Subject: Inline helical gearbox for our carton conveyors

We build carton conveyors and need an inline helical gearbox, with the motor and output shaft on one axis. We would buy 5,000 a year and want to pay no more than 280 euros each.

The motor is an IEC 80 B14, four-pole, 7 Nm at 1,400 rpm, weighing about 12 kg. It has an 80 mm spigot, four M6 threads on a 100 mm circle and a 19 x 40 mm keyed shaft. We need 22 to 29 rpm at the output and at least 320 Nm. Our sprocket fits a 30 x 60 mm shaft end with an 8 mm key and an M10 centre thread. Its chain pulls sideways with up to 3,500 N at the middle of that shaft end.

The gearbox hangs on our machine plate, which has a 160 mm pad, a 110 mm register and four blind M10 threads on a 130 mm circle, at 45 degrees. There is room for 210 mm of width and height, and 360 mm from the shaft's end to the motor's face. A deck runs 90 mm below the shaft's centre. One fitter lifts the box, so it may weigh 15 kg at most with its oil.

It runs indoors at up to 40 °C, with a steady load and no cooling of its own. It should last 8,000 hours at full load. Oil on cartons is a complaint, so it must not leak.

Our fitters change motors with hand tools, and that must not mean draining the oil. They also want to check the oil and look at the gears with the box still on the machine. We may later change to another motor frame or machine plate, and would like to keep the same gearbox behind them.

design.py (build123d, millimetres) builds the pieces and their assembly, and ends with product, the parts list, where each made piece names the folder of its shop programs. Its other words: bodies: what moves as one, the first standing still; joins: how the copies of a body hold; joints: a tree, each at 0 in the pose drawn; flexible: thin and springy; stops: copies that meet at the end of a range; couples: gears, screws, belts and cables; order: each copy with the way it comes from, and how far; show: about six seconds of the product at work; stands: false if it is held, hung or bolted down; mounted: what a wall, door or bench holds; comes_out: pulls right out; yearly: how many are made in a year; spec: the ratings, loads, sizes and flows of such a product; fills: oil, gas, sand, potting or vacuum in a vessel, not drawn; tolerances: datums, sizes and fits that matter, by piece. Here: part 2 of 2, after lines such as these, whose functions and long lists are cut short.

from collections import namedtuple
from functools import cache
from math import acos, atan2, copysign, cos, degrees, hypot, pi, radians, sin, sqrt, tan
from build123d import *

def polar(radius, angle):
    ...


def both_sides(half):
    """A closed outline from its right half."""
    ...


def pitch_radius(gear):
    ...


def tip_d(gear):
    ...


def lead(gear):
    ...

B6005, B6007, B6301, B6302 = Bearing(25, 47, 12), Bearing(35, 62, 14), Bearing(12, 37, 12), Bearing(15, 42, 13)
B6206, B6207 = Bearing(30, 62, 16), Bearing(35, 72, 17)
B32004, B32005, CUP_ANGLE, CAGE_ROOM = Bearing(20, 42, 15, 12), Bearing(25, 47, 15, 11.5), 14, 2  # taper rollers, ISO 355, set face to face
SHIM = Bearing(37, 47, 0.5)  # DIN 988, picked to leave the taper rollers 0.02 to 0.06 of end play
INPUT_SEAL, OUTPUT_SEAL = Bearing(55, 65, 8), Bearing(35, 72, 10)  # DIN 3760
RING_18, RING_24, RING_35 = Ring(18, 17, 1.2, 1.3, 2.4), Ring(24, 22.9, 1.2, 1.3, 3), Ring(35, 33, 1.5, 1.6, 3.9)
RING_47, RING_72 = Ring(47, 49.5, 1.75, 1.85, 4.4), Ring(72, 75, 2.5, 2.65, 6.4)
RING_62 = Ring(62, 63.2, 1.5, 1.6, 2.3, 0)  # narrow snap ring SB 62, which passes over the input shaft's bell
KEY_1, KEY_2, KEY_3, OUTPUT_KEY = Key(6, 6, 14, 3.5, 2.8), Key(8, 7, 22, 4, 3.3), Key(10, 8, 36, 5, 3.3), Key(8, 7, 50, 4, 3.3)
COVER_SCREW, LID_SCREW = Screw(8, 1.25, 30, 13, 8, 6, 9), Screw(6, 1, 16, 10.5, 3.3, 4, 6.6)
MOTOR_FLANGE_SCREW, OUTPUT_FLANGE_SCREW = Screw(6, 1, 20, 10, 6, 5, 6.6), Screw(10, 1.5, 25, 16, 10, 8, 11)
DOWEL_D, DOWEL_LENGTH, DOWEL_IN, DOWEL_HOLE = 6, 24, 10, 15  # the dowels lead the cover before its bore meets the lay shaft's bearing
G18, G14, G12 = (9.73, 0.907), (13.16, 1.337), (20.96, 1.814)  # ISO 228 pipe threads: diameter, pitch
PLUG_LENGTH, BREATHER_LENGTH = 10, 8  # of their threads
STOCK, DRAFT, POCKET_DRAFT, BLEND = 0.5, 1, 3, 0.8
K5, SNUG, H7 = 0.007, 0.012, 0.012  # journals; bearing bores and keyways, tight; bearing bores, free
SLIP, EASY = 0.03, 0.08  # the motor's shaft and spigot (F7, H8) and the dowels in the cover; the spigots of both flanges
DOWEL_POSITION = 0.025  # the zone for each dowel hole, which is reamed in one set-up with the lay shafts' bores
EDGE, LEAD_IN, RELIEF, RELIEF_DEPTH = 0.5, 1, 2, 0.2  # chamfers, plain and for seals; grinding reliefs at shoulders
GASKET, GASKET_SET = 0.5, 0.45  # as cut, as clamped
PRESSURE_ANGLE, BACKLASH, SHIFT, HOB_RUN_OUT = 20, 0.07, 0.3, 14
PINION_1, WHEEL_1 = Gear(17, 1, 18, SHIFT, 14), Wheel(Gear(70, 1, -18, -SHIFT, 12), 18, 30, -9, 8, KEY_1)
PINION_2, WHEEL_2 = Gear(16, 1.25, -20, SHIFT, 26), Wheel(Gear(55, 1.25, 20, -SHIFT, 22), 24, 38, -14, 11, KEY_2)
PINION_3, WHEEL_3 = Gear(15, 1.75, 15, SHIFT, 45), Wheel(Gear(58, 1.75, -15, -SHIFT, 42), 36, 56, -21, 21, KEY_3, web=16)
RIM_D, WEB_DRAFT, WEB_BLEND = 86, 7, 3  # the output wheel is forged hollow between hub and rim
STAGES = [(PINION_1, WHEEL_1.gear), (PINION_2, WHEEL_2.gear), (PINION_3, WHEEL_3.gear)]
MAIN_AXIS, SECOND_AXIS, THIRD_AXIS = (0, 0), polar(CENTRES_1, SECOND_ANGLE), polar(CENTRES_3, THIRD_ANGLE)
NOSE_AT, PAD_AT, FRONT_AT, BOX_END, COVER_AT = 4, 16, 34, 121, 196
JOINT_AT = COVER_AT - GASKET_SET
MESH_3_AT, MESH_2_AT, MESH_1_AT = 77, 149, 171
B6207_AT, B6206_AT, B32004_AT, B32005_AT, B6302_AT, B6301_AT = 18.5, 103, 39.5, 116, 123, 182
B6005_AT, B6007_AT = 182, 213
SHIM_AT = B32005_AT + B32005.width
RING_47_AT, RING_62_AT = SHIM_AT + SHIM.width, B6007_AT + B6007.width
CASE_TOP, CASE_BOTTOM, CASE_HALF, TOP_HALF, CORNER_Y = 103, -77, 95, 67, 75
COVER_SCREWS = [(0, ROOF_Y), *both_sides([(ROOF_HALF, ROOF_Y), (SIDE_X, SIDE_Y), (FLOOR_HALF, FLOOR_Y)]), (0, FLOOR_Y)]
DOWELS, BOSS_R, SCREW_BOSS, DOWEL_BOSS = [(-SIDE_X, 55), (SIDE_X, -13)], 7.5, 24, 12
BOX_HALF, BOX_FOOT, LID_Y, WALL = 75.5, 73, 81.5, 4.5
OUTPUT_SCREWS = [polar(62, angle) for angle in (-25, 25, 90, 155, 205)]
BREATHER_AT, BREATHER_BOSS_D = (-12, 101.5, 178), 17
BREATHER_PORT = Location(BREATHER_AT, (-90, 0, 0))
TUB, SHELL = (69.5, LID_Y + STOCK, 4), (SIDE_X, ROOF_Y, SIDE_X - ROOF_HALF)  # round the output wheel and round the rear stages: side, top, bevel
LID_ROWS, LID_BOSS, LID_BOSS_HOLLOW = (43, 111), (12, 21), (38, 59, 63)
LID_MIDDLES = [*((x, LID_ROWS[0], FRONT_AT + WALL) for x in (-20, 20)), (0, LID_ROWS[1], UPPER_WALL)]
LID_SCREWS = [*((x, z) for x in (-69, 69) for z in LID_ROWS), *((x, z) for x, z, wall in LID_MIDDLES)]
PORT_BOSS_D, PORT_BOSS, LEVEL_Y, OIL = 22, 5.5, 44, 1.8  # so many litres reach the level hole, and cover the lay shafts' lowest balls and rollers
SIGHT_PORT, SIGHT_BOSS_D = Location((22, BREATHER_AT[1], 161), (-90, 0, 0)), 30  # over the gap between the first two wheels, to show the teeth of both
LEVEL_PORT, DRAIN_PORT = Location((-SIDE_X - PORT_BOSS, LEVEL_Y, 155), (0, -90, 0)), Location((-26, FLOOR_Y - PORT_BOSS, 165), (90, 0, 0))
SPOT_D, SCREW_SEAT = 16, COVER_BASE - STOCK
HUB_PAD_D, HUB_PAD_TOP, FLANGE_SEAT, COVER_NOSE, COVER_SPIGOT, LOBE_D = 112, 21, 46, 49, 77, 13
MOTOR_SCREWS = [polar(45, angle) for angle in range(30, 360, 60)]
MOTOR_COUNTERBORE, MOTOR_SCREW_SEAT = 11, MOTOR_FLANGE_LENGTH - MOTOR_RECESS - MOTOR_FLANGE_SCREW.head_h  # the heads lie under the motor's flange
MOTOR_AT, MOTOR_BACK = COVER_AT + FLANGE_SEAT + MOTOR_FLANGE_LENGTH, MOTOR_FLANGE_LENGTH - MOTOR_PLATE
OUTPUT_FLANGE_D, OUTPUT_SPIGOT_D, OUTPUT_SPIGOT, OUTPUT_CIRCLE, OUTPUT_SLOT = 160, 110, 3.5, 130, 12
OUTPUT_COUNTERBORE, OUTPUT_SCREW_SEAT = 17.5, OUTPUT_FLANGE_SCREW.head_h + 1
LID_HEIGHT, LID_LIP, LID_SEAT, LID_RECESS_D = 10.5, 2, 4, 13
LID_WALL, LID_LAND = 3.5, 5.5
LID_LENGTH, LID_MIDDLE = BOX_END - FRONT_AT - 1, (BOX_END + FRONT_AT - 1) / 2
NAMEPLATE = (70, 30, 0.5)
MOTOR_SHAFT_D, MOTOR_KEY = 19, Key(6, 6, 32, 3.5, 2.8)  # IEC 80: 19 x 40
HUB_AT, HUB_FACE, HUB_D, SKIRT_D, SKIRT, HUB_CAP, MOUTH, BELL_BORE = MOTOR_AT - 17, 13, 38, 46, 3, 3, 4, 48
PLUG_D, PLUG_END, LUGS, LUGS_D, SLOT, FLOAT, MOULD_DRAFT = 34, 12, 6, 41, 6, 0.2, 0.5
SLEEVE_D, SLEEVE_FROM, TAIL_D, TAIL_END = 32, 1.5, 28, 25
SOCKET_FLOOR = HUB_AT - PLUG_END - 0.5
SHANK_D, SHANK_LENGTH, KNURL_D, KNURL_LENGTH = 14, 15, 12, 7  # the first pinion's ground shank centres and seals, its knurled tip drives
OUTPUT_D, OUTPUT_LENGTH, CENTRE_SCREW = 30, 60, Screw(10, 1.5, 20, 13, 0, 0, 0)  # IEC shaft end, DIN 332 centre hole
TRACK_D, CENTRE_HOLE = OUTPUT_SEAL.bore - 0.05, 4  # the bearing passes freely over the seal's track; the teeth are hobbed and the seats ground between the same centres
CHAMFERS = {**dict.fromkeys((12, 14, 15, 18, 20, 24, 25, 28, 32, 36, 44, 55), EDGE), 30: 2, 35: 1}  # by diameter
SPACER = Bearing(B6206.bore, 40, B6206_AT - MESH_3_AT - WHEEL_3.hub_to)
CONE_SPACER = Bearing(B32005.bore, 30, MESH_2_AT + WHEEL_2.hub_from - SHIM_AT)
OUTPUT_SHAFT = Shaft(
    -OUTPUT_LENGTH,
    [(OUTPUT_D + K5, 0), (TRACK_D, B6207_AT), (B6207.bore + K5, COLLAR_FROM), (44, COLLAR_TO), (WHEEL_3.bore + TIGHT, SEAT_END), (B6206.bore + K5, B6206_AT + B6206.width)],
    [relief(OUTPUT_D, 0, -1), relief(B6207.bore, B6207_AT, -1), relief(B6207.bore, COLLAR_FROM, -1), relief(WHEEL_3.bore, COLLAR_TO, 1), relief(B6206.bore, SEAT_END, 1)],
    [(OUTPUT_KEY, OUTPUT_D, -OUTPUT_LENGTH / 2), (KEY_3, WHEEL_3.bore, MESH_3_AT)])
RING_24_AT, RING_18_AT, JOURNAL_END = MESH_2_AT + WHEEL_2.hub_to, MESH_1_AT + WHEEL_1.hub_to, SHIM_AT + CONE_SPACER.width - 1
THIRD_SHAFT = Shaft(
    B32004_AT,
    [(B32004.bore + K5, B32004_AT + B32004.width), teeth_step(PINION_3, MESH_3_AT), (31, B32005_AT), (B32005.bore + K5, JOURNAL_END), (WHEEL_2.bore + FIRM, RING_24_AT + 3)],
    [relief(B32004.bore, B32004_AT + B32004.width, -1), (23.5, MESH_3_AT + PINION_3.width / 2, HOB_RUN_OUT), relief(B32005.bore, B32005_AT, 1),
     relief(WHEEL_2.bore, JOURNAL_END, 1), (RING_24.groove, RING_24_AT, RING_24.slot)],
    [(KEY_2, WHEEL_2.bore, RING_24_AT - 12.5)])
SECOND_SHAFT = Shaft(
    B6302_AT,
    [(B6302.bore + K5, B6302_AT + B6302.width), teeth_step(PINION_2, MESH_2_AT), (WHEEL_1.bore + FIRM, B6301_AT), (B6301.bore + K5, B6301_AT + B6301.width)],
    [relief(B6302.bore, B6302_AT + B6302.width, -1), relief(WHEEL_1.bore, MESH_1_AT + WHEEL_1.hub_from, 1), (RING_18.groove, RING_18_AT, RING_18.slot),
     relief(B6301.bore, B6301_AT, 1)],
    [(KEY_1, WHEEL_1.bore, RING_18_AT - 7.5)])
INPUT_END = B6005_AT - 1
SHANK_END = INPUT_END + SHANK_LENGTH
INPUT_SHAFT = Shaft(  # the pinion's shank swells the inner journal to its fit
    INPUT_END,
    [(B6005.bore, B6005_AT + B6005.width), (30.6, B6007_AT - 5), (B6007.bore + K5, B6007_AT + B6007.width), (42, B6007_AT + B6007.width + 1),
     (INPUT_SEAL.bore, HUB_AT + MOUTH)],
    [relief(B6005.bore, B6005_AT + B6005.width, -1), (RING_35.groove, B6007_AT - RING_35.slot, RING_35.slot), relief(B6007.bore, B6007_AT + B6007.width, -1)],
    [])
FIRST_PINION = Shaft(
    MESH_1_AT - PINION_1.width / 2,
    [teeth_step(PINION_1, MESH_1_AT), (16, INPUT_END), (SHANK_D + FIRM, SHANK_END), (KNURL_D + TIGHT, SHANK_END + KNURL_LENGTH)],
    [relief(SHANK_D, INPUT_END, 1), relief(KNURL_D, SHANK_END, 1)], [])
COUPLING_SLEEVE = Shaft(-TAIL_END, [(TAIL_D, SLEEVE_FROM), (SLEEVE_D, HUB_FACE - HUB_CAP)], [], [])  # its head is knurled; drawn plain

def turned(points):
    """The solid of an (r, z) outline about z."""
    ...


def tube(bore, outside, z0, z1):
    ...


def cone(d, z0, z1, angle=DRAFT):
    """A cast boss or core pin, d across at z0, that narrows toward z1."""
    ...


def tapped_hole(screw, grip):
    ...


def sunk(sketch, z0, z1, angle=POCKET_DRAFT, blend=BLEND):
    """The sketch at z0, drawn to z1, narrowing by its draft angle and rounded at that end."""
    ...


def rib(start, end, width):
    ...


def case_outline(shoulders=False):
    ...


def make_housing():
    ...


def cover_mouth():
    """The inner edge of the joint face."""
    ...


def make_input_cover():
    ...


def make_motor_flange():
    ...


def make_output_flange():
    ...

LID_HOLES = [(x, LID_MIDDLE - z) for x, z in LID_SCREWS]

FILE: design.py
def lid_body(inset, wall):
    """The lid's outside, or the room under it; the sides slope at 45 degrees."""
    eaves = BOX_HALF + LID_LIP + 1 - wall * sqrt(2)
    with BuildPart() as part:
        with BuildSketch(Plane.XY.offset(-STOCK)):
            RectangleRounded(2 * (BOX_HALF - inset), LID_LENGTH - 2 * inset, 4)
        extrude(amount=LID_HEIGHT + STOCK - wall, taper=POCKET_DRAFT)
        fillet(part.edges().group_by(Axis.Z)[-1], 1.5)
        with BuildSketch(Plane.XZ):
            Polygon(*both_sides([(eaves, -1), (eaves - LID_HEIGHT - 2, LID_HEIGHT + 1)]), align=None)
        extrude(amount=LID_LENGTH, both=True, mode=Mode.INTERSECT)
    return part.part


@cache
def lid_casting():
    with BuildPart() as part:
        add(lid_body(0, 0))
        with BuildPart(mode=Mode.SUBTRACT):
            add(lid_body(LID_LAND, LID_WALL))
            with Locations(*LID_HOLES):
                add(cone(LID_RECESS_D + 2 * LID_WALL + 1, LID_HEIGHT, -STOCK, POCKET_DRAFT), mode=Mode.SUBTRACT)
        with Locations(*LID_HOLES):
            add(cone(LID_RECESS_D, LID_HEIGHT, LID_SEAT, 5), mode=Mode.SUBTRACT)
    return part.part


def make_lid():
    with BuildPart() as part:
        add(lid_casting())
        split(bisect_by=Plane.XY, keep=Keep.TOP)
        with Locations(*LID_HOLES):
            Hole(LID_SCREW.clear / 2)
    return part.part


def make_cover_gasket():
    with BuildPart() as part:
        with BuildSketch():
            Polygon(*case_outline(), align=None)
            add(cover_mouth(), mode=Mode.SUBTRACT)
            with Locations(*COVER_SCREWS, *DOWELS):
                Circle(BOSS_R)
            for places, d in (COVER_SCREWS, COVER_SCREW.clear), (DOWELS, DOWEL_D + 0.5):
                with Locations(*places):
                    Circle(d / 2, mode=Mode.SUBTRACT)
        extrude(amount=GASKET)
    return part.part


def make_lid_gasket():
    with BuildPart() as part:
        with BuildSketch():
            RectangleRounded(2 * BOX_HALF, LID_LENGTH, 4)
            RectangleRounded(2 * (TUB[0] - LID_LAND), LID_LENGTH - 2 * LID_LAND, 4, mode=Mode.SUBTRACT)
            for x, z, wall in LID_MIDDLES:
                add(rib((x, LID_MIDDLE - z), (x, LID_MIDDLE - wall), LID_BOSS[0] + 1))
            RectangleRounded(2 * BOX_HALF, LID_LENGTH, 4, mode=Mode.INTERSECT)
            with Locations(*LID_HOLES):
                Circle(LID_SCREW.clear / 2, mode=Mode.SUBTRACT)
        extrude(amount=GASKET)
    return part.part


def make_nameplate():
    with BuildPart() as part:
        with BuildSketch():
            RectangleRounded(*NAMEPLATE[:2], 2)
        extrude(amount=NAMEPLATE[2])
    return part.part


# ---------------------------------------------------------------- gears and shafts
def flank(gear):
    """(radius, degrees from the middle of the gap) from root to tip, as a hob with rounded corners generates it."""
    m, r, slant, alpha = gear.module, pitch_radius(gear), cos(radians(gear.helix)), radians(PRESSURE_ANGLE)
    corner, across = 0.3 * m, atan2(tan(alpha), slant)
    half = lambda v: pi * m / 4 + BACKLASH / 2 + (v - gear.shift * m) * tan(alpha)
    low = (gear.shift - 1.25) * m + corner
    high = (sqrt((tip_d(gear) / 2) ** 2 - (r * cos(across)) ** 2) - r * sin(across)) * sin(across)
    rack = [(half(low) - corner / cos(alpha) + corner * cos(a), low - corner * sin(a), a) for a in map(radians, (90, 55, 32))]
    rack += [(half(v), v, alpha) for v in (low + (high - low) * k / 5 for k in range(6))]
    touch = [(u / slant, v, -v * slant / tan(a)) for u, v, a in rack]
    return [(hypot(x, r + v), degrees(atan2(x, r + v) - (x - u) / r)) for u, v, x in touch]


def toothed(gear):
    """Helical teeth about z, with a gap on +x in the middle of their width, at z = 0."""
    side, pitch, twist = flank(gear), 360 / gear.teeth, 360 * gear.width / lead(gear)
    (root, foot), (tip, top) = side[0], side[-1]
    with BuildSketch(Plane.XY.offset(-gear.width / 2)) as section:
        with BuildLine():
            for gap in (k * pitch - twist / 2 for k in range(gear.teeth)):
                ThreePointArc(*(polar(root, gap + a) for a in (-foot, 0, foot)))
                Spline(*(polar(radius, gap + a) for radius, a in side))
                ThreePointArc(*(polar(tip, gap + a) for a in (top, pitch / 2, pitch - top)))
                Spline(*(polar(radius, gap + pitch - a) for radius, a in reversed(side)))
        make_face()
    return Solid.extrude_linear_with_rotation(section.sketch.face(), (0, 0, -gear.width / 2), (0, 0, gear.width), twist)


def hub_keyway(key, bore, z0, z1):
    with BuildPart() as part:
        with Locations((0, 0, z0)):
            Box(bore / 2 + key.in_hub, key.width, z1 - z0, align=(Align.MIN, Align.CENTER, Align.MIN))
    return part.part


def bore_contour(d, z0, z1):
    return [(d / 2 + EDGE, z0), (d / 2, z0 + EDGE), (d / 2, z1 - EDGE), (d / 2 + EDGE, z1)]


def web_hollows(wheel):
    """The forged hollows on both sides of the web."""
    floor, face = wheel.web / 2, wheel.gear.width / 2 + 2
    lean = (face - floor) * tan(radians(WEB_DRAFT))
    with BuildPart() as part:
        with BuildSketch(Plane.XZ) as section:
            Polygon((wheel.hub_d / 2, face), (wheel.hub_d / 2 + lean, floor), (RIM_D / 2 - lean, floor), (RIM_D / 2, face), align=None)
            fillet(section.vertices().group_by(Axis.Y)[0], WEB_BLEND)
        revolve(axis=Axis.Z)
    return [part.part, part.part.mirror(Plane.XY)]


def make_wheel(wheel):
    with BuildPart() as part:
        add([toothed(wheel.gear), tube(0, wheel.hub_d, wheel.hub_from, wheel.hub_to)])
        if wheel.web:
            add(web_hollows(wheel), mode=Mode.SUBTRACT)
        add(turned([(0, wheel.hub_from), *bore_contour(wheel.bore, wheel.hub_from, wheel.hub_to), (0, wheel.hub_to)]), mode=Mode.SUBTRACT)
        add(hub_keyway(wheel.key, wheel.bore, wheel.hub_from, wheel.hub_to), mode=Mode.SUBTRACT)
    return part.part


def make_first_wheel():
    return make_wheel(WHEEL_1)


def make_second_wheel():
    return make_wheel(WHEEL_2)


def make_output_wheel():
    return make_wheel(WHEEL_3)


def shaft_contour(shaft):
    """(r, z) along a stepped shaft; a step has its chamfer where it stands above its neighbour."""
    points, z = [], shaft.start
    sizes = [0, *(d for d, end in shaft.steps), 0]
    for before, (d, end), after in zip(sizes, shaft.steps, sizes[2:]):
        edge = CHAMFERS.get(round(d), 0)
        points += [(d / 2 - edge, z), (d / 2, z + edge)] if edge and before < d - 2 * edge else [(d / 2, z)]
        points += [(d / 2, end - edge), (d / 2 - edge, end)] if edge and after < d - 2 * edge else [(d / 2, end)]
        z = end
    return points


def make_shaft(shaft, centres=()):
    """A stepped shaft with its grooves and keyways, and centre holes in the ends that centres names (-1, 1)."""
    with BuildPart() as part:
        add(turned([(0, shaft.start), *shaft_contour(shaft), (0, shaft.steps[-1][1])]))
        for way in centres:
            end = shaft.steps[-1][1] if way > 0 else shaft.start
            add(turned([(0, end), (CENTRE_HOLE / 2, end), (0, end - way * CENTRE_HOLE * cos(radians(30)))]), mode=Mode.SUBTRACT)
        for d, z, width in shaft.grooves:
            add(tube(d, d + 8, z, z + width), mode=Mode.SUBTRACT)
        for key, d, middle in shaft.keys:
            with BuildSketch(Plane.YZ.offset(d / 2 - key.in_shaft)):
                with Locations((0, middle)):
                    SlotOverall(key.length, key.width - 2 * SNUG, rotation=90)
            extrude(amount=key.height, mode=Mode.SUBTRACT)
    return part.part


def make_pinion(shaft, gear, middle, ends=(-1, 1)):
    """The teeth are chamfered at these ends, so that they slide into mesh."""
    r, half = tip_d(gear) / 2, gear.width / 2
    with BuildPart() as part:
        add(make_shaft(shaft, (-1, 1)))
        with Locations((0, 0, middle)):
            add(tube(gear.teeth * gear.module - 6, 2 * r + 2, -half, half), mode=Mode.SUBTRACT)
            add(toothed(gear) - tube(0, gear.teeth * gear.module - 8, -half, half)
                - [turned([(r - EDGE - 1, way * (half + 1)), (r + 1, way * (half + 1)), (r + 1, way * (half - EDGE - 1))]) for way in ends])
    return part.part


def make_first_pinion():
    return make_pinion(FIRST_PINION, PINION_1, MESH_1_AT)


def make_second_pinion_shaft():
    return make_pinion(SECOND_SHAFT, PINION_2, MESH_2_AT)


def make_third_pinion_shaft():
    return make_pinion(THIRD_SHAFT, PINION_3, MESH_3_AT, [-1])


def make_output_shaft():
    with BuildPart() as part:
        add(make_shaft(OUTPUT_SHAFT, [1]))
        with Locations(Location((0, 0, -OUTPUT_LENGTH), (180, 0, 0))):
            add([tapped_hole(CENTRE_SCREW, 0), cone(CENTRE_SCREW.head_d, 0, -4, 30)], mode=Mode.SUBTRACT)
    return part.part


def lugged(d, across, width):
    """The coupling's plug, or its socket."""
    with BuildSketch() as sketch:
        Circle(d / 2)
        with PolarLocations(0, LUGS // 2, angular_range=180):
            SlotOverall(across, width)
    return sketch.sketch


SOCKET_R, TAIL_R, TAIL_FLOOR, PIN_HOLE = PLUG_D / 2 + FLOAT, TAIL_D / 2 + 2 * FLOAT, HUB_AT - TAIL_END - 1, KNURL_D - 1
BELL_BORES = [(BELL_BORE / 2 + EDGE, HUB_AT + MOUTH), (BELL_BORE / 2, HUB_AT + MOUTH - EDGE), (BELL_BORE / 2, HUB_AT), (SOCKET_R, HUB_AT), (SOCKET_R, SOCKET_FLOOR),
              (TAIL_R, SOCKET_FLOOR), (TAIL_R, TAIL_FLOOR), (PIN_HOLE / 2, TAIL_FLOOR)]
PINION_BORES = [(PIN_HOLE / 2, SHANK_END + KNURL_LENGTH + 1), (KNURL_D / 2, SHANK_END + KNURL_LENGTH + 1), (KNURL_D / 2, SHANK_END + 1), (SHANK_D / 2, SHANK_END + 1),
                (SHANK_D / 2, INPUT_END)]


def make_input_shaft():
    with BuildPart() as part:
        add(make_shaft(INPUT_SHAFT))
        add(turned([(0, HUB_AT + MOUTH), *BELL_BORES, *PINION_BORES, (0, INPUT_END)]), mode=Mode.SUBTRACT)
        with BuildSketch(Plane.XY.offset(HUB_AT)):
            add(lugged(PLUG_D, LUGS_D + 2 * FLOAT, SLOT))
        extrude(amount=SOCKET_FLOOR - HUB_AT, mode=Mode.SUBTRACT)
    return part.part


SLEEVE_BORE = bore_contour(MOTOR_SHAFT_D + SLIP, -TAIL_END, HUB_FACE - HUB_CAP)


def make_coupling_sleeve():
    with BuildPart() as part:
        add(make_shaft(COUPLING_SLEEVE))
        add(turned([(0, -TAIL_END), *SLEEVE_BORE, (0, HUB_FACE - HUB_CAP)]), mode=Mode.SUBTRACT)
        add(hub_keyway(MOTOR_KEY, MOTOR_SHAFT_D, -TAIL_END, HUB_FACE), mode=Mode.SUBTRACT)
    return part.part


def hub_moulding():
    with BuildPart() as part:
        add([cone(SKIRT_D, 0, SKIRT), cone(HUB_D, SKIRT, HUB_FACE)])
        fillet(part.edges().filter_by(GeomType.CIRCLE).filter_by(lambda edge: edge.arc_center.Z > 0), BLEND)
        add(sunk(lugged(PLUG_D, LUGS_D, SLOT - 2 * FLOAT), 0, -PLUG_END, MOULD_DRAFT, 0))
        with BuildSketch(Plane.XY.offset(HUB_FACE)):  # the mouth clears the motor's shaft and key
            Circle(MOTOR_SHAFT_D / 2 + EDGE + FLOAT)
            Rectangle(MOTOR_SHAFT_D / 2 + MOTOR_KEY.in_hub + FLOAT, MOTOR_KEY.width + 2 * FLOAT, align=(Align.MIN, Align.CENTER))
        extrude(amount=-HUB_FACE, mode=Mode.SUBTRACT)
    return part.part


def make_coupling_hub():
    return hub_moulding() - make_shaft(COUPLING_SLEEVE)


def spacer_bore(spacer):
    return bore_contour(spacer.bore + 0.2, 0, spacer.width)


def make_spacer(spacer=SPACER):
    return turned([*spacer_bore(spacer), (spacer.outside / 2, spacer.width), (spacer.outside / 2, 0)])


def make_cone_spacer():
    return make_spacer(CONE_SPACER)


# ---------------------------------------------------------------- bought parts
def race_d(bearing):
    return bearing.bore + 0.32 * (bearing.outside - bearing.bore)


def make_inner_ring(bearing):
    return tube(bearing.bore, race_d(bearing), 0, bearing.width)


def make_outer_ring(bearing):
    return tube(race_d(bearing) + 0.6, bearing.outside, 0, bearing.width)


def cup_race(bearing, z):
    """The raceway's radius, z from the cup's back."""
    return 0.19 * bearing.bore + 0.31 * bearing.outside + z * tan(radians(CUP_ANGLE))


def make_cup(bearing):
    return turned([(cup_race(bearing, 0), 0), (bearing.outside / 2, 0), (bearing.outside / 2, bearing.cup), (cup_race(bearing, bearing.cup), bearing.cup)])


def make_cone(bearing):
    """The inner ring with its rollers and cage."""
    r = bearing.bore / 2
    return turned([(r, 0), (r + 3, 0), *((cup_race(bearing, z) - 0.03, z) for z in (1.5, bearing.cup)), (r + 6, bearing.width), (r, bearing.width)])


def make_seal(seal):
    """Its closed face lies on z = 0, its lip points up toward the oil."""
    r, rim, w = seal.bore / 2, seal.outside / 2 + 0.1, seal.width
    return turned([(r + 0.2, 0), (r + 1.6, 0), (r + 1.6, 0.4), (r + 2.2, 0.4), (r + 2.2, 0), (rim, 0), (rim, w), (rim - 1.6, w), (rim - 1.6, 2), (r + 1.8, 2),
                   (r + 1.8, w - 1), (r + 0.6, w - 1), (r - 0.3, w - 2.2), (r + 0.6, w - 4.5), (r + 0.2, 1)])


def make_ring(ring):
    # A tapered band is widest opposite the gap; the lugs for the pliers are left off
    way = 1 if ring.groove < ring.seat else -1
    with BuildPart() as part:
        with BuildSketch():
            seat, free = ((0, 0), ring.groove / 2), ((way * ring.taper * ring.band, 0), ring.groove / 2 + way * (1 - ring.taper) * ring.band)
            for (centre, radius), mode in zip((free, seat)[::way], (Mode.ADD, Mode.SUBTRACT)):
                with Locations(centre):
                    Circle(radius, mode=mode)
            Rectangle(ring.seat, ring.seat / 7, align=(Align.MAX, Align.CENTER), mode=Mode.SUBTRACT)
        extrude(amount=ring.thick)
    return part.part


def make_key(key):
    with BuildPart() as part:
        with BuildSketch(Plane.YZ):
            SlotOverall(key.length, key.width, rotation=90)
        extrude(amount=key.height)
    return part.part


def socket(flats, top, depth):
    with BuildPart() as part:
        with BuildSketch(Plane.XY.offset(top)):
            RegularPolygon(flats / 2, 6, major_radius=False)
        extrude(amount=-depth)
    return part.part


def make_screw(screw, button=False):
    r, head, h = screw.d / 2, screw.head_d / 2, screw.head_h
    crown = [(head, 0.5), (0.8 * head, 0.6 * h), (0.5 * head, h)] if button else [(head, 0.9 * h), (head - 0.1 * h, h)]
    with BuildPart() as part:
        add(turned([(0, -screw.length), (r - 0.6, -screw.length), (r, 0.6 - screw.length), (r, 0), (head, 0), *crown, (0, h)]))
        add(socket(screw.socket, h, 0.55 * h), mode=Mode.SUBTRACT)
    return part.part


def make_dowel():
    return turned([(0, 0), *((DOWEL_D - r, z) for r, z in bore_contour(DOWEL_D, 0, DOWEL_LENGTH)), (0, DOWEL_LENGTH)])


def make_oil_plug(thread=G14, flats=7):
    with BuildPart() as part:
        add(tube(0, thread[0], -PLUG_LENGTH, 0))
        add(socket(flats, 0, 5), mode=Mode.SUBTRACT)
    return part.part


def make_breather():
    with BuildPart() as part:
        add(turned([(1.5, -BREATHER_LENGTH), (G18[0] / 2, -BREATHER_LENGTH), (G18[0] / 2, 0), (7, 0), (7, 5), (9, 5), (9, 7), (7.5, 8.5), (0, 8.5), (0, 5), (1.5, 5)]))
        add(socket(14, 4.5, 3.5))
        add(tube(0, 3, 0, 5), mode=Mode.SUBTRACT)
    return part.part


# ---------------------------------------------------------------- assembly
AXIS_HEIGHT = OUTPUT_FLANGE_D / 2
FRAME = Location((0, 0, AXIS_HEIGHT), (90, 0, 0))


def at(z, axis=MAIN_AXIS, turn=0, flip=False):
    return FRAME * Pos(*axis, z) * Rot(0, 0, turn) * Rot(180 * flip, 0, 0)


def meshing(stage, wheel_axis, wheel_turn, pinion_axis):
    """The pinion's turn at which its tooth stands in the wheel's gap."""
    pinion, wheel = STAGES[stage]
    way = degrees(atan2(pinion_axis[1] - wheel_axis[1], pinion_axis[0] - wheel_axis[0]))
    return way + 180 + (wheel.teeth * (way - wheel_turn) - 180) % 360 / pinion.teeth


KEY_UP = 90
THIRD_TURN = meshing(2, MAIN_AXIS, KEY_UP, THIRD_AXIS)
SECOND_TURN = meshing(1, THIRD_AXIS, THIRD_TURN, SECOND_AXIS)
FIRST_TURN = meshing(0, SECOND_AXIS, SECOND_TURN, MAIN_AXIS)
LID = FRAME * Location((0, LID_Y + GASKET_SET, LID_MIDDLE), (-90, 0, 0))


def keyed(shaft, number, axis, turn):
    key, d, middle = shaft.keys[number]
    return at(middle, axis, turn) * Pos(d / 2 - key.in_shaft, 0, 0) * make_key(key)


if __name__ == "__main__":
    cover_screw, lid_screw, dowel, oil_plug = make_screw(COVER_SCREW), make_screw(LID_SCREW, True), make_dowel(), make_oil_plug()
    motor_screw, output_screw = make_screw(MOTOR_FLANGE_SCREW), make_screw(OUTPUT_FLANGE_SCREW)
    assembly = Compound(children=[
        at(0) * make_housing(),  # Housing-1
        at(COVER_AT) * make_input_cover(),  # Input cover-1
        at(JOINT_AT - (GASKET - GASKET_SET) / 2) * make_cover_gasket(),  # Cover gasket-1
        at(COVER_AT + FLANGE_SEAT) * make_motor_flange(),  # Motor flange-1
        at(0) * make_output_flange(),  # Output flange-1
        LID * make_lid(),  # Lid-1
        LID * Pos(0, 0, -(GASKET + GASKET_SET) / 2) * make_lid_gasket(),  # Lid gasket-1
        LID * Pos(0, 0, LID_HEIGHT) * make_nameplate(),  # Nameplate-1
        at(HUB_AT, turn=KEY_UP) * make_coupling_hub(),  # Coupling hub-1
        at(HUB_AT, turn=KEY_UP) * make_coupling_sleeve(),  # Coupling sleeve-1
        at(0, turn=KEY_UP) * make_input_shaft(),  # Input shaft-1
        at(0, turn=FIRST_TURN) * make_first_pinion(),  # First pinion-1
        at(MESH_1_AT, SECOND_AXIS, SECOND_TURN) * make_first_wheel(),  # First wheel-1
        at(0, SECOND_AXIS, SECOND_TURN) * make_second_pinion_shaft(),  # Second pinion shaft-1
        at(MESH_2_AT, THIRD_AXIS, THIRD_TURN) * make_second_wheel(),  # Second wheel-1
        at(0, THIRD_AXIS, THIRD_TURN) * make_third_pinion_shaft(),  # Third pinion shaft-1
        at(MESH_3_AT, turn=KEY_UP) * make_output_wheel(),  # Output wheel-1
        at(0, turn=KEY_UP) * make_output_shaft(),  # Output shaft-1
        at(B6206_AT - SPACER.width) * make_spacer(),  # Spacer-1
        at(SHIM_AT, THIRD_AXIS) * make_cone_spacer(),  # Cone spacer-1
        at(B6007_AT) * make_inner_ring(B6007),  # Bearing 6007 inner-1
        at(B6007_AT) * make_outer_ring(B6007),  # Bearing 6007 outer-1
        at(B6005_AT) * make_inner_ring(B6005),  # Bearing 6005 inner-1
        at(B6005_AT) * make_outer_ring(B6005),  # Bearing 6005 outer-1
        at(B6301_AT, SECOND_AXIS) * make_inner_ring(B6301),  # Bearing 6301 inner-1
        at(B6301_AT, SECOND_AXIS) * make_outer_ring(B6301),  # Bearing 6301 outer-1
        at(B6302_AT, SECOND_AXIS) * make_inner_ring(B6302),  # Bearing 6302 inner-1
        at(B6302_AT, SECOND_AXIS) * make_outer_ring(B6302),  # Bearing 6302 outer-1
        at(SHIM_AT, THIRD_AXIS, flip=True) * make_cone(B32005),  # Bearing 32005 inner-1
        at(SHIM_AT, THIRD_AXIS, flip=True) * make_cup(B32005),  # Bearing 32005 outer-1
        at(B32004_AT, THIRD_AXIS) * make_cone(B32004),  # Bearing 32004 inner-1
        at(B32004_AT, THIRD_AXIS) * make_cup(B32004),  # Bearing 32004 outer-1
        at(B6206_AT) * make_inner_ring(B6206),  # Bearing 6206 inner-1
        at(B6206_AT) * make_outer_ring(B6206),  # Bearing 6206 outer-1
        at(B6207_AT) * make_inner_ring(B6207),  # Bearing 6207 inner-1
        at(B6207_AT) * make_outer_ring(B6207),  # Bearing 6207 outer-1
        at(COVER_AT + COVER_NOSE - LEAD_IN, flip=True) * make_seal(INPUT_SEAL),  # Input seal-1
        at(NOSE_AT + LEAD_IN) * make_seal(OUTPUT_SEAL),  # Output seal-1
        keyed(SECOND_SHAFT, 0, SECOND_AXIS, SECOND_TURN),  # First wheel key-1
        keyed(THIRD_SHAFT, 0, THIRD_AXIS, THIRD_TURN),  # Second wheel key-1
        keyed(OUTPUT_SHAFT, 1, MAIN_AXIS, KEY_UP),  # Output wheel key-1
        keyed(OUTPUT_SHAFT, 0, MAIN_AXIS, KEY_UP),  # Output key-1
        at(SHIM_AT, THIRD_AXIS) * tube(SHIM.bore, SHIM.outside - 0.1, 0, SHIM.width),  # Shim-1
        at(RING_18_AT, SECOND_AXIS) * make_ring(RING_18),  # Circlip 18-1
        at(RING_24_AT, THIRD_AXIS) * make_ring(RING_24),  # Circlip 24-1
        at(B6007_AT - RING_35.thick) * make_ring(RING_35),  # Circlip 35-1
        at(RING_47_AT, THIRD_AXIS) * make_ring(RING_47),  # Circlip 47-1
        at(RING_62_AT) * make_ring(RING_62),  # Circlip 62-1
        at(B6207_AT - RING_72.thick) * make_ring(RING_72),  # Circlip 72-1
        *[at(JOINT_AT - DOWEL_IN, place) * dowel for place in DOWELS],  # Dowel
        *[at(COVER_AT + SCREW_SEAT, place) * cover_screw for place in COVER_SCREWS],  # Cover screw
        *[at(COVER_AT + FLANGE_SEAT + MOTOR_SCREW_SEAT, place) * motor_screw for place in MOTOR_SCREWS],  # Motor flange screw
        *[at(OUTPUT_SCREW_SEAT, place, flip=True) * output_screw for place in OUTPUT_SCREWS],  # Output flange screw
        *[LID * Pos(x, y, LID_SEAT) * lid_screw for x, y in LID_HOLES],  # Lid screw
        *[FRAME * port * oil_plug for port in (LEVEL_PORT, DRAIN_PORT)],  # Oil plug
        FRAME * SIGHT_PORT * make_oil_plug(G12, 10),  # Sight plug-1
        FRAME * BREATHER_PORT * make_breather(),  # Breather-1
    ])


def copies(name, count):
    return [f"{name}-{k + 1}" for k in range(count)]


def made(name, material, finish):
    return {name: {"folder": name.lower().replace(" ", "_"), "material": material, "finish": finish}}


def bearing(number):
    return [f"Bearing {number} inner-1", f"Bearing {number} outer-1"]


def plug(name, thread, length):
    return {"bought": name, "material": "steel", "finish": "zinc steel",
            "threads": [{"male": True, "d": thread[0], "pitch": thread[1], "from": [0, 0, 0], "to": [0, 0, -length]}]}


def point(z, axis=MAIN_AXIS):
    return [axis[0], -z, AXIS_HEIGHT + axis[1]]


MOTOR_SIDE, OUTPUT_SIDE, ABOVE = [0, -1, 0], [0, 1, 0], [0, 0, 1]
WHEEL_ASIDE = [-8, 0, -7]  # where the output wheel waits in its well
RING_WAY = [[0, -3.4, 0], [8, 0, 0], [0, -50, 0]]  # the second wheel's ring: off the shaft's end, out from under the first wheel's rim, away
JOURNALS = {6007: "Input shaft-1", 6005: "Input shaft-1", 6301: "Second pinion shaft-1", 6302: "Second pinion shaft-1",
            32005: "Third pinion shaft-1", 32004: "Third pinion shaft-1", 6206: "Output shaft-1", 6207: "Output shaft-1"}
IN_HOUSING, TAPERED = (32005, 32004, 6206, 6207), (32005, 32004)
RATIO = WHEEL_1.gear.teeth * WHEEL_2.gear.teeth * WHEEL_3.gear.teeth / (PINION_1.teeth * PINION_2.teeth * PINION_3.teeth)
RATED_TORQUE, MOTOR_TORQUE = 360, 7  # Nm
GEAR_STEEL, CASTING = "case-hardening steel 20MnCr5", "aluminium A380"


def outward(turn):
    return [cos(radians(turn)), 0, sin(radians(turn))]


def dowel_holes(z):
    return [{"at": [x, y, z], "size": "H7", "position": DOWEL_POSITION} for x, y in DOWELS]


def ground_seats(shaft, *steps):
    """These steps are drawn at the middle of their bands: k5 under bearings and at the output end, n5 to p5 in wheels and the input shaft."""
    ends = [shaft.start, *(end for d, end in shaft.steps)]
    return [{"at": [-shaft.steps[k][0] / 2, 0, (ends[k] + ends[k + 1]) / 2], "size": "js5"} for k in steps]


def bearing_bores(*seats):
    """Each (bearing, axis, z) is drawn at the middle of its band: M7 if tight, H7 if free."""
    return [{"at": [*axis, z + seated.width / 2], "size": "JS7"} for seated, axis, z in seats]


def put(names, way, travel, **more):
    return {"put": [names] if isinstance(names, str) else names, "from": way, "travel": travel, **more}


product = {
    "name": "Inline helical gearbox with IEC 80 B14 input flange",
    "yearly": 5000,
    "pieces": {
        **{k: v for name in ("Housing", "Input cover", "Motor flange", "Output flange", "Lid") for k, v in made(name, CASTING, "aluminium").items()},
        **{k: v for name in ("First pinion", "First wheel", "Second pinion shaft", "Second wheel", "Third pinion shaft", "Output wheel")
           for k, v in made(name, GEAR_STEEL, "steel").items()},
        **made("Input shaft", "steel C45", "steel"), **made("Output shaft", "alloy steel 42CrMo4", "steel"),
        **made("Coupling hub", "PA6-GF30", "black plastic"), **made("Coupling sleeve", "free-cutting steel 11SMnPb30", "steel"),
        **made("Spacer", "steel C45", "steel"), **made("Cone spacer", "steel C45", "steel"),
        **made("Cover gasket", "card", "black rubber"), **made("Lid gasket", "card", "black rubber"),
        **made("Nameplate", "aluminium 5052-H32", "aluminium"),
        **{f"Bearing {number} {ring}": {"bought": f"taper roller bearing {number} X", "material": "bearing steel 100Cr6", "finish": "steel"} if number in TAPERED
           else {"bought": f"BEARING {number}"} for number in JOURNALS for ring in ("inner", "outer")},
        **{name: {"bought": "radial shaft seal DIN 3760 AS {}x{}x{} NBR".format(*seal), "material": "rubber NBR", "finish": "black rubber"}
           for name, seal in (("Input seal", INPUT_SEAL), ("Output seal", OUTPUT_SEAL))},
        **{name: {"bought": "parallel key DIN 6885 A {}x{}x{}".format(*key), "material": "steel C45", "finish": "steel"}
           for name, key in (("First wheel key", KEY_1), ("Second wheel key", KEY_2), ("Output wheel key", KEY_3), ("Output key", OUTPUT_KEY))},
        **{f"Circlip {ring.seat}": {"bought": f"circlip {kind} {ring.seat}x{ring.thick}", "material": "spring steel", "finish": "blackened steel", "flexible": True}
           for kind, ring in (("DIN 471", RING_18), ("DIN 471", RING_24), ("DIN 471", RING_35), ("DIN 472", RING_47), ("SB", RING_62), ("DIN 472", RING_72))},
        "Shim": {"bought": "shim ring DIN 988 {}x{}x{}".format(*SHIM), "material": "spring steel", "finish": "steel"},
        "Dowel": {"bought": f"ISO2338 {DOWEL_D}x{DOWEL_LENGTH}"},
        **{name: {"bought": f"{standard} M{screw.d}x{screw.length}", "finish": "zinc steel"}  # class 8.8 or better, set with threadlocker
           for name, standard, screw in (("Cover screw", "ISO4762", COVER_SCREW), ("Motor flange screw", "ISO4762", MOTOR_FLANGE_SCREW),
                                         ("Output flange screw", "ISO4762", OUTPUT_FLANGE_SCREW), ("Lid screw", "ISO7380", LID_SCREW))},
        "Oil plug": plug("socket pipe plug DIN 906 R1/4, coated with sealant", G14, PLUG_LENGTH),  # its taper is drawn straight
        "Sight plug": plug("socket pipe plug DIN 906 R1/2, coated with sealant", G12, PLUG_LENGTH),  # likewise
        "Breather": plug("breather plug G1/8 with sealing ring", G18, BREATHER_LENGTH),
    },
    "bodies": {
        "case": ["Housing-1"],
        "input": ["Input shaft-1", "First pinion-1", "Circlip 35-1", bearing(6007)[0], bearing(6005)[0]],
        "coupling": ["Coupling hub-1", "Coupling sleeve-1"],
        "second shaft": ["Second pinion shaft-1", "First wheel-1", "First wheel key-1", "Circlip 18-1", bearing(6301)[0], bearing(6302)[0]],
        "third shaft": ["Third pinion shaft-1", "Second wheel-1", "Second wheel key-1", "Cone spacer-1", "Circlip 24-1", bearing(32005)[0], bearing(32004)[0]],
        "output": ["Output shaft-1", "Output wheel-1", "Output wheel key-1", "Output key-1", "Spacer-1", bearing(6206)[0], bearing(6207)[0]],
    },
    "joins": [  # the first pinion's knurl is drawn plain
        *([bearing(number)[0], shaft, "press"] for number, shaft in JOURNALS.items()),
        *([bearing(number)[1], "Housing-1", "press"] for number in IN_HOUSING),
        *([f"{a}-1", f"{b}-1", "press"] for a, b in (
            ("First pinion", "Input shaft"), ("First wheel", "Second pinion shaft"), ("Output wheel", "Output shaft"),
            ("Second wheel", "Third pinion shaft"), ("First wheel key", "Second pinion shaft"), ("Second wheel key", "Third pinion shaft"),
            ("Output wheel key", "Output shaft"), ("Output key", "Output shaft"), ("Input seal", "Input cover"), ("Output seal", "Housing"))),
        *([pin, "Housing-1", "press"] for pin in copies("Dowel", len(DOWELS))),
        *([f"Circlip {ring}", f"{seat}-1", "snap"] for ring, seat in (
            ("18-1", "Second pinion shaft"), ("24-1", "Third pinion shaft"), ("35-1", "Input shaft"), ("47-1", "Housing"), ("62-1", "Input cover"), ("72-1", "Housing"))),
        ["Coupling hub-1", "Coupling sleeve-1", "overmould"], ["Nameplate-1", "Lid-1", "glue"],
    ],
    "joints": [*({"name": name, "type": "hinge", "on": "case", "moves": name, "at": point(z, axis), "axis": MOTOR_SIDE}
                 for name, z, axis in (("input", B6005_AT, MAIN_AXIS), ("second shaft", MESH_2_AT, SECOND_AXIS),
                                       ("third shaft", MESH_3_AT, THIRD_AXIS), ("output", MESH_3_AT, MAIN_AXIS))),
               # the coupling plugs in by hand; in service the motor's shoulder keeps it in
               {"name": "coupling", "type": "slide", "on": "input", "moves": "coupling", "at": point(HUB_AT), "axis": MOTOR_SIDE, "range": [0, TAIL_END], "comes_out": True}],

    "stops": [{"joint": "coupling", "at": 0, "between": ["Coupling hub-1", "Input shaft-1"]}],
    "couples": [{"follows": follows, "drive": drive, "ratio": -pinion.teeth / wheel.teeth, "between": between}
                for (pinion, wheel), (follows, drive, between) in zip(STAGES, (
                    ("second shaft", "input", ["First wheel-1", "First pinion-1"]), ("third shaft", "second shaft", ["Second wheel-1", "Second pinion shaft-1"]),
                    ("output", "third shaft", ["Output wheel-1", "Third pinion shaft-1"])))],
    "order": [
        {"put": ["Housing-1"]}, put(bearing(6206), OUTPUT_SIDE, 130), put(bearing(32004)[1], MOTOR_SIDE, 170),
        # both lay shafts take their bearings on the bench press, where an anvil backs them
        {"group": "third shaft", "steps": [
            {"put": ["Third pinion shaft-1"]}, put(bearing(32004)[0], OUTPUT_SIDE, 20), put(bearing(32005)[0], MOTOR_SIDE, 55),
            put("Cone spacer-1", MOTOR_SIDE, 40), put("Second wheel key-1", outward(THIRD_TURN), 20)]},
        {"group": "output shaft", "steps": [{"put": ["Output shaft-1"]}, put("Output wheel key-1", ABOVE, 20)]},
        # a mandrel through the middle wall backs the 6206's inner ring and centres the spacer; the wheel comes at 150 C,
        # lies aside while the third shaft's front cone passes it, and is then slid into mesh and shrinks on
        put("Spacer-1", OUTPUT_SIDE, 120), put("Output wheel-1", ABOVE, 170),
        put("@third shaft", MOTOR_SIDE, 170, aside={"Output wheel-1": WHEEL_ASIDE}), put(bearing(32005)[1], MOTOR_SIDE, 85),
        put("@output shaft", OUTPUT_SIDE, 130), put(bearing(6207), OUTPUT_SIDE, 110), put("Circlip 72-1", OUTPUT_SIDE, 100), put("Output seal-1", OUTPUT_SIDE, 90),
        put("Shim-1", MOTOR_SIDE, 80), put("Circlip 47-1", MOTOR_SIDE, 80),
        # the second wheel, at its tempering heat of 180 C, is held in mesh between the 6302 and the first wheel; it slides on its shaft as the 6302 slides into its bore
        {"group": "second shaft", "steps": [
            {"put": ["Second pinion shaft-1"]}, put(bearing(6302), OUTPUT_SIDE, 20), put("First wheel key-1", outward(SECOND_TURN), 20),
            put("First wheel-1", MOTOR_SIDE, 40), put("Circlip 18-1", MOTOR_SIDE, 20), put(bearing(6301), MOTOR_SIDE, 20), put("Second wheel-1", [1, 0, 0], 40)]},
        put("@second shaft", MOTOR_SIDE, 90), {"put": ["Circlip 24-1"], "path": RING_WAY},
        put(copies("Dowel", len(DOWELS)), MOTOR_SIDE, 20), put("Cover gasket-1", MOTOR_SIDE, 25),
        put("Input cover-1", MOTOR_SIDE, 50), put(copies("Cover screw", len(COVER_SCREWS)), MOTOR_SIDE, 40),
        {"group": "input shaft", "steps": [
            {"put": ["Input shaft-1"]}, put(bearing(6007), OUTPUT_SIDE, 55), put("Circlip 35-1", OUTPUT_SIDE, 40), put(bearing(6005), OUTPUT_SIDE, 20),
            put("First pinion-1", OUTPUT_SIDE, 30)]},
        put("@input shaft", MOTOR_SIDE, 90, lead=lead(PINION_1), at=point(0)),
        put("Circlip 62-1", MOTOR_SIDE, 30), put("Input seal-1", MOTOR_SIDE, 30),  # the seal goes over a fitting sleeve
        {"group": "coupling", "steps": [{"put": ["Coupling sleeve-1"]}, put("Coupling hub-1", MOTOR_SIDE, 40)]}, put("@coupling", MOTOR_SIDE, 40),
        put("Motor flange-1", MOTOR_SIDE, 40), put(copies("Motor flange screw", len(MOTOR_SCREWS)), MOTOR_SIDE, 40),
        put("Output flange-1", OUTPUT_SIDE, 90), put(copies("Output flange screw", len(OUTPUT_SCREWS)), OUTPUT_SIDE, 40), put("Output key-1", ABOVE, 20),
        put("Lid gasket-1", ABOVE, 40), put("Lid-1", ABOVE, 40), put(copies("Lid screw", len(LID_SCREWS)), ABOVE, 30), put("Nameplate-1", ABOVE, 20),
        put("Oil plug-1", [-1, 0, 0], 20), put("Oil plug-2", [0, 0, -1], 20), put("Sight plug-1", ABOVE, 20), put("Breather-1", ABOVE, 20),
    ],
    "tolerances": {  # datums: the joint face, then bearing bores
        "Housing": {"datums": [[0, CASE_BOTTOM + 2, JOINT_AT], [*SECOND_AXIS, B6302_AT + 5], [*THIRD_AXIS, B32005_AT + 5]],
                    "features": dowel_holes(JOINT_AT - 5) + bearing_bores((B6207, MAIN_AXIS, B6207_AT), (B6206, MAIN_AXIS, B6206_AT), (B6302, SECOND_AXIS, B6302_AT),
                                                                          (B32004, THIRD_AXIS, B32004_AT), (B32005, THIRD_AXIS, B32005_AT))},
        "Input cover": {"datums": [[0, CASE_BOTTOM + 2, 0], [*SECOND_AXIS, B6301_AT - COVER_AT + 5], [*DOWELS[1], 5]],
                        "features": dowel_holes(5) + bearing_bores((B6007, MAIN_AXIS, B6007_AT - COVER_AT), (B6005, MAIN_AXIS, B6005_AT - COVER_AT),
                                                                   (B6301, SECOND_AXIS, B6301_AT - COVER_AT))},
        "Input shaft": {"features": [*ground_seats(INPUT_SHAFT, 0, 2), {"at": [SHANK_D / 2, 0, SHANK_END - 5], "size": "JS6"}]},
        "First pinion": {"features": ground_seats(FIRST_PINION, 2)}, "Second pinion shaft": {"features": ground_seats(SECOND_SHAFT, 0, 2, 3)},
        "Third pinion shaft": {"features": ground_seats(THIRD_SHAFT, 0, 3, 4)}, "Output shaft": {"features": ground_seats(OUTPUT_SHAFT, 0, 2, 5)},
    },
    "show": [{"move": {"input": 360 * 14}, "seconds": 6, "steady": True}],
    "stands": False, "mounted": ["Output flange-1"],
    "fills": [{"in": "Housing-1", "of": "mineral oil", "litres": OIL}],
    "spec": {
        "mates": [["Motor flange-1", "IEC 80 B14 input", point(MOTOR_AT), MOTOR_SIDE], ["Coupling sleeve-1", "keyed hub 19"], ["Output shaft-1", "keyed shaft 30"],
                  ["Output flange-1", "PCD 130"], ["Housing-1", "G1/8 port", point(BREATHER_AT[2], BREATHER_AT), ABOVE]],
        "work": [{"drive": "input", "by": "motor", "out": "output", "travel": 360 / RATIO, "newtons": 1000 * RATED_TORQUE, "rated": 1000 * MOTOR_TORQUE}],
        "loads": [{"joint": "output", "newton_metres": RATED_TORQUE}, {"on": "Output shaft-1", "newtons": 4000, "way": [0, 0, -1], "at": point(-OUTPUT_LENGTH / 2)},
                  {"on": "Motor flange-1", "newtons": 120, "way": [0, 0, -1], "at": point(MOTOR_AT)}],
        "watts": 1030, "size": [2 * CASE_HALF, MOTOR_AT + OUTPUT_LENGTH, None], "grams": 11900,
    },
}
